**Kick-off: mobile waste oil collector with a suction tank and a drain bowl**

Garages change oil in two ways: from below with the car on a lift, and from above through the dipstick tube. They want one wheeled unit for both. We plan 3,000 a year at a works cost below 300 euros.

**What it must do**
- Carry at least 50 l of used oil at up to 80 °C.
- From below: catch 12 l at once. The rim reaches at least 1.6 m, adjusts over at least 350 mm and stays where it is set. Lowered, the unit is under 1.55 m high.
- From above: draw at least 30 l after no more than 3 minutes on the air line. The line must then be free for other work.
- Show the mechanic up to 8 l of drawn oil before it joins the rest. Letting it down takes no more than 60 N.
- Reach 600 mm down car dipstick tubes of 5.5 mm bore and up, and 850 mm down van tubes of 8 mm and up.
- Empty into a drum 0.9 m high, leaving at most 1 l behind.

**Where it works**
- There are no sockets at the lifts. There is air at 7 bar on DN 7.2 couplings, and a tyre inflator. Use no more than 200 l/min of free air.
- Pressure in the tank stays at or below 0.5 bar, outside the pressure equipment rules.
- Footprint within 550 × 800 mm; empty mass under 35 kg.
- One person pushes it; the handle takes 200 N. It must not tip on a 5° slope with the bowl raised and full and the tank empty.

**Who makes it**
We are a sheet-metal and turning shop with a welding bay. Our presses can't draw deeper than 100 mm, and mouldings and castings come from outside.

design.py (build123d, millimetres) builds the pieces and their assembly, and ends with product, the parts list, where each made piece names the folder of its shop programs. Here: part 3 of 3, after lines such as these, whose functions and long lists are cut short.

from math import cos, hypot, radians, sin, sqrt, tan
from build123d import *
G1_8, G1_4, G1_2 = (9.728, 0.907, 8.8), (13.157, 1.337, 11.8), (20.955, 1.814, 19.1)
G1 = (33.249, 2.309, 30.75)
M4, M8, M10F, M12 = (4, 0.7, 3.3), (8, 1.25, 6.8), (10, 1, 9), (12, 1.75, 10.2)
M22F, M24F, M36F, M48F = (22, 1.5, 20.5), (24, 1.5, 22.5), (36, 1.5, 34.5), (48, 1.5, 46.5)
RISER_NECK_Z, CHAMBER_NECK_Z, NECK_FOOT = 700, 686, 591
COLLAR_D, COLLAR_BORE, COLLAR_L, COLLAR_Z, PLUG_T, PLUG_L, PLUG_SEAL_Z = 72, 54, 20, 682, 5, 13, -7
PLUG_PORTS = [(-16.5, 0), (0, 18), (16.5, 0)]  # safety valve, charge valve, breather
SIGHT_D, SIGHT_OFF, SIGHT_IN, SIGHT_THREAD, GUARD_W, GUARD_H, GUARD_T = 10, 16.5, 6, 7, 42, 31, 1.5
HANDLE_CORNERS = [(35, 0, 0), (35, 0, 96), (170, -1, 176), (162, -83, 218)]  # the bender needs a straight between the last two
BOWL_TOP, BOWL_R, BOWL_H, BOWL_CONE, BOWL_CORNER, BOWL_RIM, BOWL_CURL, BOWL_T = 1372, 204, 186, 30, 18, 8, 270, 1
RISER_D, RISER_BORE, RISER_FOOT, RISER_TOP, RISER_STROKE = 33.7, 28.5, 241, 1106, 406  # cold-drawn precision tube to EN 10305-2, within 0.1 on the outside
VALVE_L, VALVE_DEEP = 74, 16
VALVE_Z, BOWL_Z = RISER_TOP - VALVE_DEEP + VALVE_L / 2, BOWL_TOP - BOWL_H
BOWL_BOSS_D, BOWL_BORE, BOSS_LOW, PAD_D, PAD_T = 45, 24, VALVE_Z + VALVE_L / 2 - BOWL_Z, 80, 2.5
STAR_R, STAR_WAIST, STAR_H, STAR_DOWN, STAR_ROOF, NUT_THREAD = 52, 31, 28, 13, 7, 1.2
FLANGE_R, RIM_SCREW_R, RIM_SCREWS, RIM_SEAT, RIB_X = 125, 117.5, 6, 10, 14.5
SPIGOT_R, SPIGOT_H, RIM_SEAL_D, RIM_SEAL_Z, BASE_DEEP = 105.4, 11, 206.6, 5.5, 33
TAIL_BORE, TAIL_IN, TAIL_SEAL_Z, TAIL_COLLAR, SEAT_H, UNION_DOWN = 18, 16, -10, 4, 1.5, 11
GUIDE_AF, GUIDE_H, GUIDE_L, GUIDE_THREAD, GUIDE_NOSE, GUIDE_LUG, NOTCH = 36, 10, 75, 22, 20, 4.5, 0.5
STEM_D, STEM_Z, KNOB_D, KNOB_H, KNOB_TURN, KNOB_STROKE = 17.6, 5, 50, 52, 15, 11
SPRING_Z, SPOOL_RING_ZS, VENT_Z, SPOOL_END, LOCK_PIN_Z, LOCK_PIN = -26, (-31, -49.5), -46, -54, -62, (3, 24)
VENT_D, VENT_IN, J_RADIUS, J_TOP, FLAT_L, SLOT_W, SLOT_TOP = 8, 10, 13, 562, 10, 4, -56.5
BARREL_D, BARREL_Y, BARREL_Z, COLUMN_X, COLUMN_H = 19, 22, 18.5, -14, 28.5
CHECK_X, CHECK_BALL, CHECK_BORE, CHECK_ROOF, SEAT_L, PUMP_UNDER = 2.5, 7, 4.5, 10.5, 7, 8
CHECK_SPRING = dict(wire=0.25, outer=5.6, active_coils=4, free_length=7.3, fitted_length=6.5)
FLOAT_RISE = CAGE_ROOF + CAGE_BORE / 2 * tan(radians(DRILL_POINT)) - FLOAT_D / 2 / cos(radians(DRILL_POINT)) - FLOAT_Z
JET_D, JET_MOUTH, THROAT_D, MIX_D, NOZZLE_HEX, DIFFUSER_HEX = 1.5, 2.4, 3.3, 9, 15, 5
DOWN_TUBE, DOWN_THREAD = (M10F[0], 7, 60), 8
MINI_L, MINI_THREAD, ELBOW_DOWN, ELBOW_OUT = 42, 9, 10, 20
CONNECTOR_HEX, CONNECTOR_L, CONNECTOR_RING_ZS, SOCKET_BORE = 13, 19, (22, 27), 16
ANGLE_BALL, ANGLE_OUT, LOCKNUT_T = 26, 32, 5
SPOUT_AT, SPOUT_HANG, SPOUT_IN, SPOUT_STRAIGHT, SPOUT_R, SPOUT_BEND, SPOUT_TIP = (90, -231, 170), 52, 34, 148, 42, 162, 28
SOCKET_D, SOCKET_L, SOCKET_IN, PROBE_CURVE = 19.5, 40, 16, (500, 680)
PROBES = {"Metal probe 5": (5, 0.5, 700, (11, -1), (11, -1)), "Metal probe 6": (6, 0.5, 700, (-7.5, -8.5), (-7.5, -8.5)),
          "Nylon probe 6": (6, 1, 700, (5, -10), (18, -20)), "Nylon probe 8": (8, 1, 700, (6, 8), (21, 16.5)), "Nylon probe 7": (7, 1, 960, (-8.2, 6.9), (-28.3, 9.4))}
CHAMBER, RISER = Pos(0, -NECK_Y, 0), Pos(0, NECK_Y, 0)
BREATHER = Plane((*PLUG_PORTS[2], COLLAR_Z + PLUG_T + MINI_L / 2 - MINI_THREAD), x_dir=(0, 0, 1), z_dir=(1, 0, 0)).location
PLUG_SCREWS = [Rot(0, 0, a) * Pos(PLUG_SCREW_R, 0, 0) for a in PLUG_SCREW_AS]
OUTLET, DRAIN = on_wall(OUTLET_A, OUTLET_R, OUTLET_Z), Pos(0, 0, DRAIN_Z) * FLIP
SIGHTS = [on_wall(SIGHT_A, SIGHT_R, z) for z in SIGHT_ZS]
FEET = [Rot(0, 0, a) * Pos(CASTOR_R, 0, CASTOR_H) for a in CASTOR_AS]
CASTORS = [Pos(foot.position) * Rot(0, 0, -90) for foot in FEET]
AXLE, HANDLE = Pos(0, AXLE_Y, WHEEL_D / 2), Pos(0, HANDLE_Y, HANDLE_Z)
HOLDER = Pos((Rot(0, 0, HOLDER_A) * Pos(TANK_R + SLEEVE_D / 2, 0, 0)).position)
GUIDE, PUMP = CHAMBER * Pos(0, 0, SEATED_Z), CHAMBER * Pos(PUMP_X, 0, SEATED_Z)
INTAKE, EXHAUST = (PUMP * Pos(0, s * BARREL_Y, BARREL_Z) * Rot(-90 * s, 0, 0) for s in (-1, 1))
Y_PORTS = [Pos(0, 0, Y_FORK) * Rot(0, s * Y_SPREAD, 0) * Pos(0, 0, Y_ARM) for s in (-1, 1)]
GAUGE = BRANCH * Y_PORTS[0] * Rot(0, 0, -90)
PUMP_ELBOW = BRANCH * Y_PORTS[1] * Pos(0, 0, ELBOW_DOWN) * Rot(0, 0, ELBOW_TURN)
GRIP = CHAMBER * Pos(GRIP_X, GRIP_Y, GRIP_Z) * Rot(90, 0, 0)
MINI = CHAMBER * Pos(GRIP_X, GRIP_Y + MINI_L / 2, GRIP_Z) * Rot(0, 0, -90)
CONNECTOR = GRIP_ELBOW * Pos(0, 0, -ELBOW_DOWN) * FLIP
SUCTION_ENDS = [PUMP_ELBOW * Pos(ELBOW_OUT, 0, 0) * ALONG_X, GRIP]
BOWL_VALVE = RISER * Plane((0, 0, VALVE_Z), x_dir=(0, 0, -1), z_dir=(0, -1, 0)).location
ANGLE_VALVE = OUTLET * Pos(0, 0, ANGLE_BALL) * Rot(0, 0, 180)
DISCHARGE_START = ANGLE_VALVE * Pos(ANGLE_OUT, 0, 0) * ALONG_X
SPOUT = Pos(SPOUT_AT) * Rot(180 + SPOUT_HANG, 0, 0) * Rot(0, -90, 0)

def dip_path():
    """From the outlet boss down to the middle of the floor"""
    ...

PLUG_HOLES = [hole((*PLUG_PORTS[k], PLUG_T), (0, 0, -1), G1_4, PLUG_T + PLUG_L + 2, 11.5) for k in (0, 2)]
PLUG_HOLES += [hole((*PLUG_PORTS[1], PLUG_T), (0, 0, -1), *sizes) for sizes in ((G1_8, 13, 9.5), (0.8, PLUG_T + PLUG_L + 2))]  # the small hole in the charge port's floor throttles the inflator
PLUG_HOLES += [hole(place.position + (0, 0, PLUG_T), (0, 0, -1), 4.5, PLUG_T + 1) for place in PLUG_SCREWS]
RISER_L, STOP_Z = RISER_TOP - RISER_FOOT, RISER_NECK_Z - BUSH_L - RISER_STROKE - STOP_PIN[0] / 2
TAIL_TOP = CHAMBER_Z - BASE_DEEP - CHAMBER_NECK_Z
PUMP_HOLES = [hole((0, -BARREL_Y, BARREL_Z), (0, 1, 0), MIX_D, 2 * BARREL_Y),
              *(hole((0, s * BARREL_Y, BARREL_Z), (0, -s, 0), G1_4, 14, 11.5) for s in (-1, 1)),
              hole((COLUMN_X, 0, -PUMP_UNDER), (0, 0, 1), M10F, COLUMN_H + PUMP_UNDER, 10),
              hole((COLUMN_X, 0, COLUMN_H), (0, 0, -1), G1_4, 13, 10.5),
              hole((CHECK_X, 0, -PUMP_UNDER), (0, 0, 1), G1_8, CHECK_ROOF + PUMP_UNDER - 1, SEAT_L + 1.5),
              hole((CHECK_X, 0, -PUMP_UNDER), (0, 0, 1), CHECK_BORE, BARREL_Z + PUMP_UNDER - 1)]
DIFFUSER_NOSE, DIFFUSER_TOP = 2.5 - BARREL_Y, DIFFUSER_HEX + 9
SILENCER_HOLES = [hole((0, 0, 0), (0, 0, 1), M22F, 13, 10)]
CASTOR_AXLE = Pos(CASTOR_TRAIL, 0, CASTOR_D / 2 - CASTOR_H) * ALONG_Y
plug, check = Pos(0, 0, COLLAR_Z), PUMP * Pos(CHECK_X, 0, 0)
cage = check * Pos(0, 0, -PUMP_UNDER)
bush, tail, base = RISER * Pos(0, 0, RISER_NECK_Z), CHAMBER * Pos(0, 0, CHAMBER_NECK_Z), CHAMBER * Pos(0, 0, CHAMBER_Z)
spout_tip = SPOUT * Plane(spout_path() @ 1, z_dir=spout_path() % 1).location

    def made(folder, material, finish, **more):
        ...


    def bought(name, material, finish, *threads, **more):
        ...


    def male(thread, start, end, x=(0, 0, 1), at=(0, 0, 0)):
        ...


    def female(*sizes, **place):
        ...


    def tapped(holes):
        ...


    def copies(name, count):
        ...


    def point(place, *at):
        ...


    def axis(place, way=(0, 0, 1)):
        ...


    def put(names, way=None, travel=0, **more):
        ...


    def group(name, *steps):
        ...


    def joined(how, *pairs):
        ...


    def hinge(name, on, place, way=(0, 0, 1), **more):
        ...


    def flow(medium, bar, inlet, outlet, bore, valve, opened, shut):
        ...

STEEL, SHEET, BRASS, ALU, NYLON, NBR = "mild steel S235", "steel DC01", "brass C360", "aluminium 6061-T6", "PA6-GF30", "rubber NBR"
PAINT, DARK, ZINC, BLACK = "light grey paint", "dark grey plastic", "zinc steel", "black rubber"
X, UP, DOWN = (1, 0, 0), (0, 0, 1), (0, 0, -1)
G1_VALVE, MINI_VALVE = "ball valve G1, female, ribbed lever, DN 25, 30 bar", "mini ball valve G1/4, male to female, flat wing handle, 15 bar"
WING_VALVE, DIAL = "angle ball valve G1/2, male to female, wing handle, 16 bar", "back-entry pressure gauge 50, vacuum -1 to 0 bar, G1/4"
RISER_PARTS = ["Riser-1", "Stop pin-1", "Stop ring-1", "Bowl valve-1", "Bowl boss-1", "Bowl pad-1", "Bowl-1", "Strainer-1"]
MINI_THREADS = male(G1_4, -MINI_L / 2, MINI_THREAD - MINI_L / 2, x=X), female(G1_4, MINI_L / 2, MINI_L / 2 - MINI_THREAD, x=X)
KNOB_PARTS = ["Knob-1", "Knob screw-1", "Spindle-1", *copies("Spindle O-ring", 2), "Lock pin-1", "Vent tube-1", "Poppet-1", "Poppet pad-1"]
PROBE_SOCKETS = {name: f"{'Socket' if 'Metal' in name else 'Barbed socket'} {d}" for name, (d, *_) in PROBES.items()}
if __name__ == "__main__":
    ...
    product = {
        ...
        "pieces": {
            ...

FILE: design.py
            "Top plug": made("top_plug", ALU, "aluminium", threads=tapped(PLUG_HOLES)),
            "Plug screw": {"bought": "ISO7045 M4x10, thread lock"},
            "Safety valve": bought("safety valve G1/4, set to 0.4 bar, 60 l/min at 0.5 bar", "brass", "brass", male(G1_4, 0, -9)),
            "Charge valve": bought("tank air valve 8V1, G1/8", "brass", "brass", male(G1_8, 0, -8)),
            "Breather valve": bought(MINI_VALVE, "brass", "nickel", *MINI_THREADS, grams=62),  # open while the bowl drains, shut for vacuum or pressure
            "Breather lever": bought(MINI_VALVE, "aluminium", "red", grams=7),
            "Sight guard": made("sight_guard", SHEET, PAINT),
            "Sight elbow": bought("push-in elbow G1/4, 10 mm tube, swivelling, 10 bar", "brass", "nickel", male(G1_4, 0, -SIGHT_THREAD), grams=24),
            "Sight tube": bought("FEP tube 10 x 8, clear", "FEP", "clear", flexible=True, grams=21),
            "Outlet locknut": bought("pipe locknut G1/2, ISO 4144", "brass", "nickel", female(G1_2, 0, LOCKNUT_T)),
            "Outlet valve": bought(WING_VALVE, "brass", "nickel", male(G1_2, LOCKNUT_T + 1 - ANGLE_BALL, -ANGLE_BALL - 12), female(G1_2, ANGLE_OUT, ANGLE_OUT - 13, x=X), grams=160),
            "Wing handle": bought(WING_VALVE, "aluminium", "red", grams=40),
            "Discharge hose end": bought("crimp hose end G1/2 male, hose 19 mm", "steel", ZINC, male(G1_2, 0, -13)),
            "Discharge hose": bought("oil hose 19 x 27, reinforced NBR, 10 bar", NBR, BLACK, flexible=True),
            "Spout ferrule": bought("crimp ferrule for hose 19 x 27", "steel", ZINC),
            "Spout": made("spout", STEEL, ZINC),
            "Spout cap": made("spout_cap", NBR, BLACK),
            "Clamp bush": made("clamp_bush", "acetal (POM)", DARK),
            "Riser O-ring": {"bought": "ORING 33.5x2.5", "material": NBR},
            "Neck O-ring": {"bought": "ORING 38x2.5", "material": NBR},
            "Star nut": made("star_nut", NYLON, DARK, threads=[female(M48F, -STAR_DOWN, NUT_THREAD)]),
            "Riser": made("riser", STEEL, "chrome", threads=[male(G1, RISER_L, RISER_L - 18)]),
            "Stop pin": bought("slotted spring pin ISO 8752 5 x 40, heavy duty, 17.54 kN", "spring steel", "oiled spring steel"),
            "Stop ring": made("stop_ring", STEEL, "chrome"),
            "Bowl valve": bought(G1_VALVE, "brass", "nickel", *(female(G1, s * VALVE_L / 2, s * (VALVE_L / 2 - VALVE_DEEP), x=X) for s in (-1, 1)), grams=420),
            "Bowl lever": bought(G1_VALVE, "steel", "red", grams=120),
            "Bowl boss": made("bowl_boss", STEEL, PAINT, threads=[male(G1, BOSS_LOW, BOSS_LOW - VALVE_DEEP + 1)]),
            "Bowl pad": made("bowl_pad", STEEL, PAINT),
            "Bowl": made("bowl", SHEET, PAINT),
            "Strainer": made("strainer", SHEET, ZINC),
            "Union tail": made("union_tail", ALU, "aluminium", threads=[male(M36F, TAIL_TOP, TAIL_TOP + 11)]),
            "Union nut": made("union_nut", NYLON, DARK, threads=[female(M48F, -UNION_DOWN, NUT_THREAD)]),
            "Chamber base": made("chamber_base", "aluminium A380", "aluminium", threads=[female(M36F, -BASE_DEEP, -23)]),
            "Rim O-ring": {"bought": "ORING 205x4", "material": NBR},
            "Bell": made("bell", "copolyester", "clear"),  # the high-heat grade Tritan TX2001, stiff to over 100 C, for oil at 80 C
            "Rim screw": {"bought": "ISO7045 M4x20"},
            "Guide gasket": made("guide_gasket", NBR, BLACK),
            "Valve guide": made("valve_guide", ALU, "aluminium", threads=[male(M24F, 0, -GUIDE_THREAD)]),
            "Guide washer": {"bought": "DIN137 M24"},
            "Guide nut": {"bought": "ISO4035 M24x1.5"},
            "Spindle": made("spindle", BRASS, "brass"),
            "Spindle O-ring": {"bought": "ORING 9.5x1.5", "material": NBR},
            "Lock pin": {"bought": "ISO2338 3x24"},

            "Vent tube": made("vent_tube", "brass C260", "brass"),
            "Poppet": made("poppet", BRASS, "brass"),
            "Poppet pad": made("poppet_pad", NBR, BLACK),
            "Valve spring": made("valve_spring", "stainless steel 304", "stainless steel"),
            "Knob": made("knob", NYLON, DARK),
            "Knob screw": {"bought": "ISO7045 M4x10, thread lock"},
            "Pump gasket": made("pump_gasket", NBR, BLACK),
            "Pump body": made("pump_body", "zinc", "zinc", threads=tapped(PUMP_HOLES)),
            "Nozzle": made("nozzle", BRASS, "brass", threads=[male(G1_4, 0, -10)]),
            "Air plug": bought("quick coupling plug DN 7.2, G1/4 male", "steel", ZINC, male(G1_4, 0, -9)),
            "Diffuser": made("diffuser", BRASS, "brass", threads=[male(G1_4, 0, -10), male(M22F, DIFFUSER_HEX, DIFFUSER_TOP)]),

            "Silencer": made("silencer", "PP", DARK, threads=tapped(SILENCER_HOLES)),
            "Silencer element": bought("porous silencer tube 19 x 13, sintered polyethylene", "HDPE", "white plastic"),
            "Check seat": made("check_seat", BRASS, "brass", threads=[male(G1_8, 0, SEAT_L)]),
            "Float": bought("hollow float ball 15 mm, polypropylene", "PP", "white plastic", grams=0.9),
            "Float pin": bought("slotted spring pin ISO 8752 2 x 20, heavy duty, 2.82 kN", "spring steel", "oiled spring steel"),
            "Check ball": bought("rubber ball 7 mm, NBR", NBR, BLACK),
            "Check spring": made("check_spring", "stainless steel 304", "stainless steel"),
            "Down tube": made("down_tube", BRASS, "brass", threads=[male(M10F, 0, DOWN_THREAD)]),
            "Hose hook": made("hose_hook", "structural steel S355", ZINC),
            "Pump screw": {"bought": "TAPPING 4.2x19"},
            "Y branch": bought("Y fitting G1/4, one male and two female", "brass", "nickel", male(G1_4, 0, -9), *(female(G1_4, 0, -11, x=axis(p), at=p.position) for p in Y_PORTS)),
            "Gauge case": bought(DIAL, "steel", "black paint", male(G1_4, 0, -11), grams=91),
            "Gauge dial": bought(DIAL, "aluminium", "white paint"),
            "Gauge pointer": bought(DIAL, "aluminium", "black paint"),
            "Gauge guard": made("gauge_guard", NBR, BLACK),
            "Elbow": bought("elbow G1/4, male to female", "brass", "nickel", male(G1_4, -ELBOW_DOWN, -ELBOW_DOWN - 9), female(G1_4, ELBOW_OUT, ELBOW_OUT - 10, x=X)),
            "Suction hose end": bought("crimp hose end G1/4 male, hose 10 mm", "steel", ZINC, male(G1_4, 0, -8)),
            "Suction hose": bought("oil suction hose 10 x 19, reinforced NBR", NBR, BLACK, flexible=True),
            "Grip": made("grip", "PP", DARK),
            "Suction valve": bought(MINI_VALVE, "brass", "nickel", *MINI_THREADS, grams=62),
            "Suction lever": bought(MINI_VALVE, "aluminium", "red", grams=7),
            "Connector": made("connector", BRASS, "brass"),
            "Connector O-ring": {"bought": "ORING 12.5x2", "material": NBR},
            "Connector cap": made("connector_cap", "PP", DARK),
            "Holder tube": made("holder_tube", "HDPE", DARK),
            "Holder funnel": made("holder_funnel", "PP", DARK),
            "Holder lid": made("holder_lid", "PP", DARK),
            **{name: made(f"metal_probe_{d}", "brass C260", "brass") if "Metal" in name else
               bought(f"nylon tube {d} x {d - 2 * wall}, {length - SOCKET_IN} long", "PA12", "white nylon", flexible=True) for name, (d, wall, length, *_) in PROBES.items()},
            **{socket: made(socket.lower().replace(" ", "_"), BRASS, "brass") for socket in PROBE_SOCKETS.values()},
        },
        "bodies": {
            "frame": ["Tank bottom-1"],
            **{f"wheel {k}": [f"Wheel centre-{k}", f"Tyre-{k}"] for k in (1, 2)},
            **{f"castor {k}": [f"Castor fork-{k}"] for k in (1, 2)},
            **{f"castor wheel {k}": [f"Castor wheel-{k}"] for k in (1, 2)},
            "clamp": ["Star nut-1"], "bowl": RISER_PARTS, "bowl valve": ["Bowl lever-1"], "knob": KNOB_PARTS, "check": ["Check ball-1"],
            "pointer": ["Gauge pointer-1"], "suction valve": ["Suction lever-1"], "outlet valve": ["Wing handle-1"], "breather": ["Breather lever-1"], "float": ["Float-1"],
        },
        "joins": [
            *joined("weld", "Tank top + Tank bottom", "Collar + Tank top", "Outlet boss + Tank bottom", "Dip tube + Outlet boss", "Drain boss + Tank bottom",  # MIG
                    "Riser neck + Tank top", "Chamber neck + Tank top", "Bridge + Tank top", "Bridge + Riser neck", "Bridge + Chamber neck",
                    "Sight boss-1 + Tank bottom", "Sight boss-2 + Tank top", "Sight guard + Tank bottom", "Sight guard + Tank top", "Sleeve-1 + Tank bottom", "Sleeve-2 + Tank top",
                    "Handle block + Tank top", "Castor bracket-1 + Tank bottom", "Castor bracket-2 + Tank bottom", "Left axle bracket + Tank bottom",
                    "Right axle bracket + Tank bottom", "Axle + Left axle bracket", "Axle + Right axle bracket", "Handle + Handle plate",
                    "Bowl + Bowl boss", "Bowl pad + Bowl boss", "Bowl pad + Bowl"),
            *joined("solder", "Vent tube + Spindle", "Poppet + Vent tube", "Stop ring + Riser", "Metal probe 5 + Socket 5", "Metal probe 6 + Socket 6"),  # silver braze
            *joined("crimp", "Suction hose + Suction hose end-1", "Suction hose + Suction hose end-2", "Discharge hose + Discharge hose end",
                    "Spout ferrule + Discharge hose", "Spout + Discharge hose"),
            *joined("press", "Stop pin + Riser", "Lock pin + Spindle", "Float pin + Check seat", "Tube plug-1 + Handle", "Tube plug-2 + Handle", "Spout cap + Spout", "Gauge guard + Gauge case"),
            *joined("press", *(f"{name} + {socket}" for name, socket in PROBE_SOCKETS.items() if "Nylon" in name)),  # warmed, and pushed over the barbs
            *joined("press", "Sight tube + Sight elbow-1", "Sight tube + Sight elbow-2"),  # the elbows' toothed collets grip it
            *joined("press", "Connector cap + Connector O-ring-1"),  # pushed over both O-rings, and pulled off by hand
            *joined("rests", "Clamp bush + Riser neck"),  # in the neck's cone, where the star nut wedges it fast
            *joined("press", "Rim O-ring + Chamber base", "Connector O-ring-1 + Connector", "Connector O-ring-2 + Connector"),  # stretched into their grooves
            *joined("snap", "Holder tube + Holder funnel", "Holder lid + Holder funnel"),
            *joined("rests", "Strainer + Bowl", "Holder funnel + Sleeve-2", *(f"{name} + Holder tube" for name in PROBES)),
            *joined("rests", "Nylon probe 7 + Holder lid"),  # it only leans in the corner of the lid's window
        ],
        "joints": [
            *[hinge(f"wheel {k + 1}", "frame", AXLE, X) for k in (0, 1)],
            *[hinge(f"castor {k + 1}", "frame", place) for k, place in enumerate(CASTORS)],
            *[hinge(f"castor wheel {k + 1}", f"castor {k + 1}", place * CASTOR_AXLE) for k, place in enumerate(CASTORS)],
            hinge("clamp", "frame", bush, range=[0, 3600], pitch=M48F[1], comes_out=True) | dict(type="screw"),
            hinge("bowl", "frame", bush, range={"slide": [0, RISER_STROKE], "turn": [-180, 180]}, after={"clamp": 360}, holds_by=["Clamp bush-1", "Riser-1"]) | dict(type="turn-slide"),
            # Each ball valve stays set by the friction of its own seats
            hinge("bowl valve", "bowl", BOWL_VALVE, DOWN, range=[0, 90], holds_by=["Bowl lever-1", "Bowl valve-1"]),
            hinge("suction valve", "frame", MINI, DOWN, range=[0, 90], holds_by=["Suction lever-1", "Suction valve-1"]),
            hinge("breather", "frame", BREATHER, DOWN, range=[0, 90], holds_by=["Breather lever-1", "Breather valve-1"]),
            hinge("outlet valve", "frame", ANGLE_VALVE, range=[-90, 0], holds_by=["Wing handle-1", "Outlet valve-1"]),
            # Let go after its quarter turn, the knob rises 1.5 mm, until the lock pin lies in its notch
            hinge("knob", "frame", GUIDE, DOWN, range={"slide": [0, KNOB_STROKE], "turn": [0, 90]}, after={"knob.slide": KNOB_STROKE}) | dict(type="turn-slide"),
            hinge("check", "frame", check, range=[0, 2], holds_by="load") | dict(type="slide"),
            hinge("float", "frame", cage, range=[0, FLOAT_RISE], holds_by="load") | dict(type="slide"),
            hinge("pointer", "frame", GAUGE, DOWN, range=[-270, 0], holds_by="load"),
        ],
        "stops": [
            {"joint": "bowl.slide", "at": 0, "between": ["Stop ring-1", "Clamp bush-1"]},
            {"joint": "bowl.slide", "at": RISER_STROKE, "between": ["Stop pin-1", "Clamp bush-1"]},
            {"joint": "knob.slide", "at": 0, "between": ["Poppet pad-1", "Union tail-1"]},
            {"joint": "knob.slide", "at": KNOB_STROKE, "between": ["Knob-1", "Valve guide-1"]},
            {"joint": "check", "at": 0, "between": ["Check ball-1", "Check seat-1"]},
            {"joint": "float", "at": 0, "between": ["Float-1", "Float pin-1"]},
            {"joint": "float", "at": FLOAT_RISE, "between": ["Float-1", "Check seat-1"]},
        ],
        "springs": [
            {"copy": "Valve spring-1", "from": ["frame", point(GUIDE, 0, 0, SPRING_Z)], "to": ["knob", point(GUIDE, 0, 0, STEM_Z)]},
            {"copy": "Check spring-1", "from": ["frame", point(check, 0, 0, CHECK_ROOF)], "to": ["check", point(check, 0, 0, CHECK_ROOF - CHECK_SPRING["fitted_length"])]},
        ],
        "carries": [{"on": ["Tank bottom-1"], "newtons": 550}, {"on": ["Bowl-1"], "newtons": 170}, {"on": ["Chamber base-1"], "newtons": 95}],  # full of oil
        "spec": {
            "size": [None, None, BOWL_TOP],
            "mates": [["Nozzle-1", "G1/4"]],
            "loads": [*({"in": vessel, "bar": bar} for vessel in ("Tank top-1", "Tank bottom-1", "Bell-1") for bar in (0.5, -1)), {"in": "Nozzle-1", "bar": 8},
                      {"on": "Handle-1", "newtons": 200, "way": (0, 1, 0), "at": point(HANDLE, 0, *HANDLE_CORNERS[-1][1:])}],
            "flows": [
                flow("air", 0.5, point(plug, *PLUG_PORTS[2], 3 - PLUG_L), point(BREATHER, MINI_L / 2 - 3, 0, 0), 6, "breather", 0, 90),
                flow("oil", 0.8, point(CONNECTOR, 0, 0, CONNECTOR_HEX + CONNECTOR_L - 3), point(PUMP, COLUMN_X, 0, -55), 6, "suction valve", 0, 90),  # 0.8 bar of vacuum
                flow("oil", 0.5, point(base, 0, 6.5, -BASE_DEEP + 8), point(CHAMBER, 0, 12, NECK_FOOT + 5), 8, "knob.slide", KNOB_STROKE, 0),
                flow("oil", 0.5, point(OUTLET, *(dip_path() @ 0.98)), point(SPOUT, 0, 0, SPOUT_IN / 2), 12, "outlet valve", -90, 0),  # and on through the spout, once its cap is off
                {"of": "air", "bar": 7, "in": point(INTAKE, 0, 0, NOZZLE_HEX + 5), "out": point(EXHAUST, 0, 0, DIFFUSER_TOP + 5), "bore": 1.2},  # and on through the element's pores
                flow("oil", 0.5, point(RISER, 0, 0, BOWL_Z - 3), point(RISER, 0, 0, RISER_FOOT + 5), 20, "bowl valve", 0, 90),
            ],
        },
        "rolls": {"along": [0, -1, 0], "wheels": [*([f"wheel {k}", f"Tyre-{k}"] for k in (1, 2)), *([f"castor wheel {k}", f"Castor wheel-{k}"] for k in (1, 2))]},
        "order": [
            put("Tank bottom"),
            put("Outlet boss", axis(OUTLET), 40), put("Drain boss", DOWN, 30), put("Sight boss-1", axis(SIGHTS[0]), 20),
            put("Dip tube", path=[axis(OUTLET) * -12, (0, 0, 320)]),
            group("top half", put("Tank top"), put("Riser neck, Chamber neck, Collar", UP, 90), put("Bridge", DOWN, 230), put("Sight boss-2", axis(SIGHTS[1]), 20)),
            put("@top half", UP, 40),
            put("Sleeve-1, Sleeve-2", Vector(HOLDER.position).normalized(), 20), put("Handle block", (0, -1, 0), 20), put("Sight guard", axis(SIGHTS[0]), 20),
            *[put(f"Castor bracket-{k + 1}", axis(foot, X), 60) for k, foot in enumerate(FEET)],
            put("Left axle bracket, Right axle bracket", DOWN, 60), put("Axle", X, 320),
            put("Drain ring", DOWN, 10), put("Drain plug", DOWN, 20),
            *[step for k, way in ((1, (-1, 0, 0)), (2, X)) for step in (
                put(f"Wheel washer-{2 * k - 1}", way, 60), put(f"Wheel centre-{k}, Tyre-{k}", way, 60), put(f"Wheel washer-{2 * k}", way, 10), put(f"Axle bolt-{k}", way, 30),
                put(f"Castor head-{k}, Castor fork-{k}, Castor wheel-{k}", DOWN, 20), put(f"Castor bolt-{k}", path=[(0, 0, -21), (0, 8.5, 0), (0, 0, -13.6), (0, 60, 0)]), put(f"Dome nut-{k}", UP, 20))],
            group("plug", put("Top plug"), put("Plug O-ring", DOWN, 20), put("Breather valve, Breather lever", UP, 15), put("Safety valve", UP, 15), put("Charge valve", UP, 15)),
            put("@plug", UP, 20), put(copies("Plug screw", len(PLUG_SCREWS)), UP, 15),
            put("Sight elbow-1, Sight elbow-2", axis(SIGHTS[0]), 30), put("Sight tube", in_place="threaded"),  # bowed, and pushed into both elbows
            group("handle", put("Handle"), put("Handle plate", (0, -1, 0), 25), put("Tube plug-1, Tube plug-2", DOWN, 15)), put("@handle", (0, -1, 0), 30), put("Handle screw-1, Handle screw-2", (0, -1, 0), 20),
            group("outlet", put("Outlet valve, Wing handle"), put("Outlet locknut", -axis(OUTLET), 20)), put("@outlet", axis(OUTLET), 20),
            put("Discharge hose end", axis(DISCHARGE_START), 20), put("Discharge hose", in_place="wound"),  # end and spout are crimped on first, then it is laid round the tank
            put("Spout ferrule", axis(SPOUT), 40), put("Spout", axis(SPOUT), 40), put("Spout cap", axis(spout_tip), 20),
            group("bush", put("Clamp bush"), put("Riser O-ring", DOWN, 20), put("Neck O-ring-1", DOWN, 30)),
            group("riser", put("Riser"), put("Stop ring", UP, 410), put("@bush", DOWN, 480), put("Stop pin", X, 45)), put("@riser", UP, 480), put("Star nut", UP, 430),
            put("Bowl valve, Bowl lever", UP, 20),
            group("rod", put("Vent tube"), put("Poppet", UP, 360), put("Spindle", UP, 15), put("Poppet pad", UP, 450),
                  put("Spindle O-ring-2", UP, 75), put("Spindle O-ring-1", UP, 55)),
            group("union", put("Union tail"), put("Neck O-ring-2", DOWN, 15), put("Union nut", UP, 40)),
            group("bell", put("Bell"), put("Guide gasket", UP, 10), put("Valve guide", UP, 80), put("Guide washer", DOWN, 345), put("Guide nut", DOWN, 345)),
            group("silencer", put("Silencer"), put("Silencer element", -axis(EXHAUST), 55)),
            group("cage", put("Check seat"), put("Float", DOWN, 25), put("Float pin", X, 25)),
            group("pump", put("Pump body"), put("Nozzle", axis(INTAKE), 30), put("Air plug", axis(INTAKE), 15), put("Diffuser", axis(EXHAUST), 25),
                  put("@silencer", axis(EXHAUST), 15), put("Check spring", DOWN, 25), put("Check ball", DOWN, 20), put("@cage", DOWN, 15), put("Down tube", DOWN, 15)),
            group("chamber", put("Chamber base"), put("Rim O-ring", UP, 15), put("@union", DOWN, 20), put("@rod", DOWN, 420), put("Lock pin", X, 25), put("@bell", UP, 370),
                  put(copies("Rim screw", RIM_SCREWS), UP, 25), put("Valve spring", UP, 50), put("Knob", UP, 20), put("Knob screw", UP, 50),
                  put("Pump gasket", UP, 10), put("@pump", UP, 70), put("Hose hook", UP, 10), put("Pump screw-1, Pump screw-2", UP, 20)),
            put("@chamber", path=[(0, 0, 26), (-J_RADIUS, 0, 0), (0, 0, 140), (-300, 0, 0)]),
            put("Y branch", UP, 15), put("Elbow-1", axis(PUMP_ELBOW), 15),
            group("gauge", put("Gauge case, Gauge dial, Gauge pointer"), put("Gauge guard", -axis(GAUGE), 50)), put("@gauge", axis(GAUGE), 15),
            put("Suction hose end-1", axis(SUCTION_ENDS[0]), 15),
            group("wand", put("Grip"), put("Suction hose end-2", axis(GRIP), 140), put("Suction valve, Suction lever", -axis(GRIP), 15), put("Elbow-2", -axis(GRIP), 15),
                  put("Connector", DOWN, 15), put("Connector O-ring-1", DOWN, 15), put("Connector O-ring-2", DOWN, 10), put("Connector cap", DOWN, 25)),
            put("@wand", path=[(0, 0, 10.4), (-30, 0, 0)]), put("Suction hose", in_place="threaded"),  # its ends are crimped on before they are screwed in
            group("holder", put("Holder tube"), put("Holder funnel", UP, 35), put("Holder lid", UP, 15)), put("@holder", UP, 400),
            *[step for name, socket in PROBE_SOCKETS.items() for step in (group(name, put(name), put(socket, UP, 20)), put("@" + name, UP, 680))],
            group("bowl", put("Bowl"), put("Bowl pad", DOWN, 10), put("Bowl boss", DOWN, 10)), put("@bowl", UP, 20), put("Strainer", UP, 190),
        ],
        "show": [
            {"move": {"roll": 250}, "seconds": 1},
            {"move": {"bowl valve": 90, "suction valve": 90, "breather": 90}, "seconds": 0.5},
            {"move": {"pointer": -200, "check": 2}, "seconds": 0.8},
            {"move": {"check": 0, "suction valve": 0, "pointer": -90}, "seconds": 0.6},
            {"move": {"knob.slide": KNOB_STROKE, "suction valve": 90}, "seconds": 0.4},
            {"move": {"knob.turn": 90, "pointer": 0, "clamp": 360}, "seconds": 0.5},
            {"move": {"bowl.slide": RISER_STROKE}, "seconds": 1.1},
            {"move": {"clamp": 0, "bowl valve": 0, "breather": 0, "knob.turn": 0}, "seconds": 0.6},
            {"move": {"bowl valve": 90, "breather": 90, "knob.slide": 0}, "seconds": 0.4},
            {"move": {"outlet valve": -90}, "seconds": 0.5},
        ],
    }
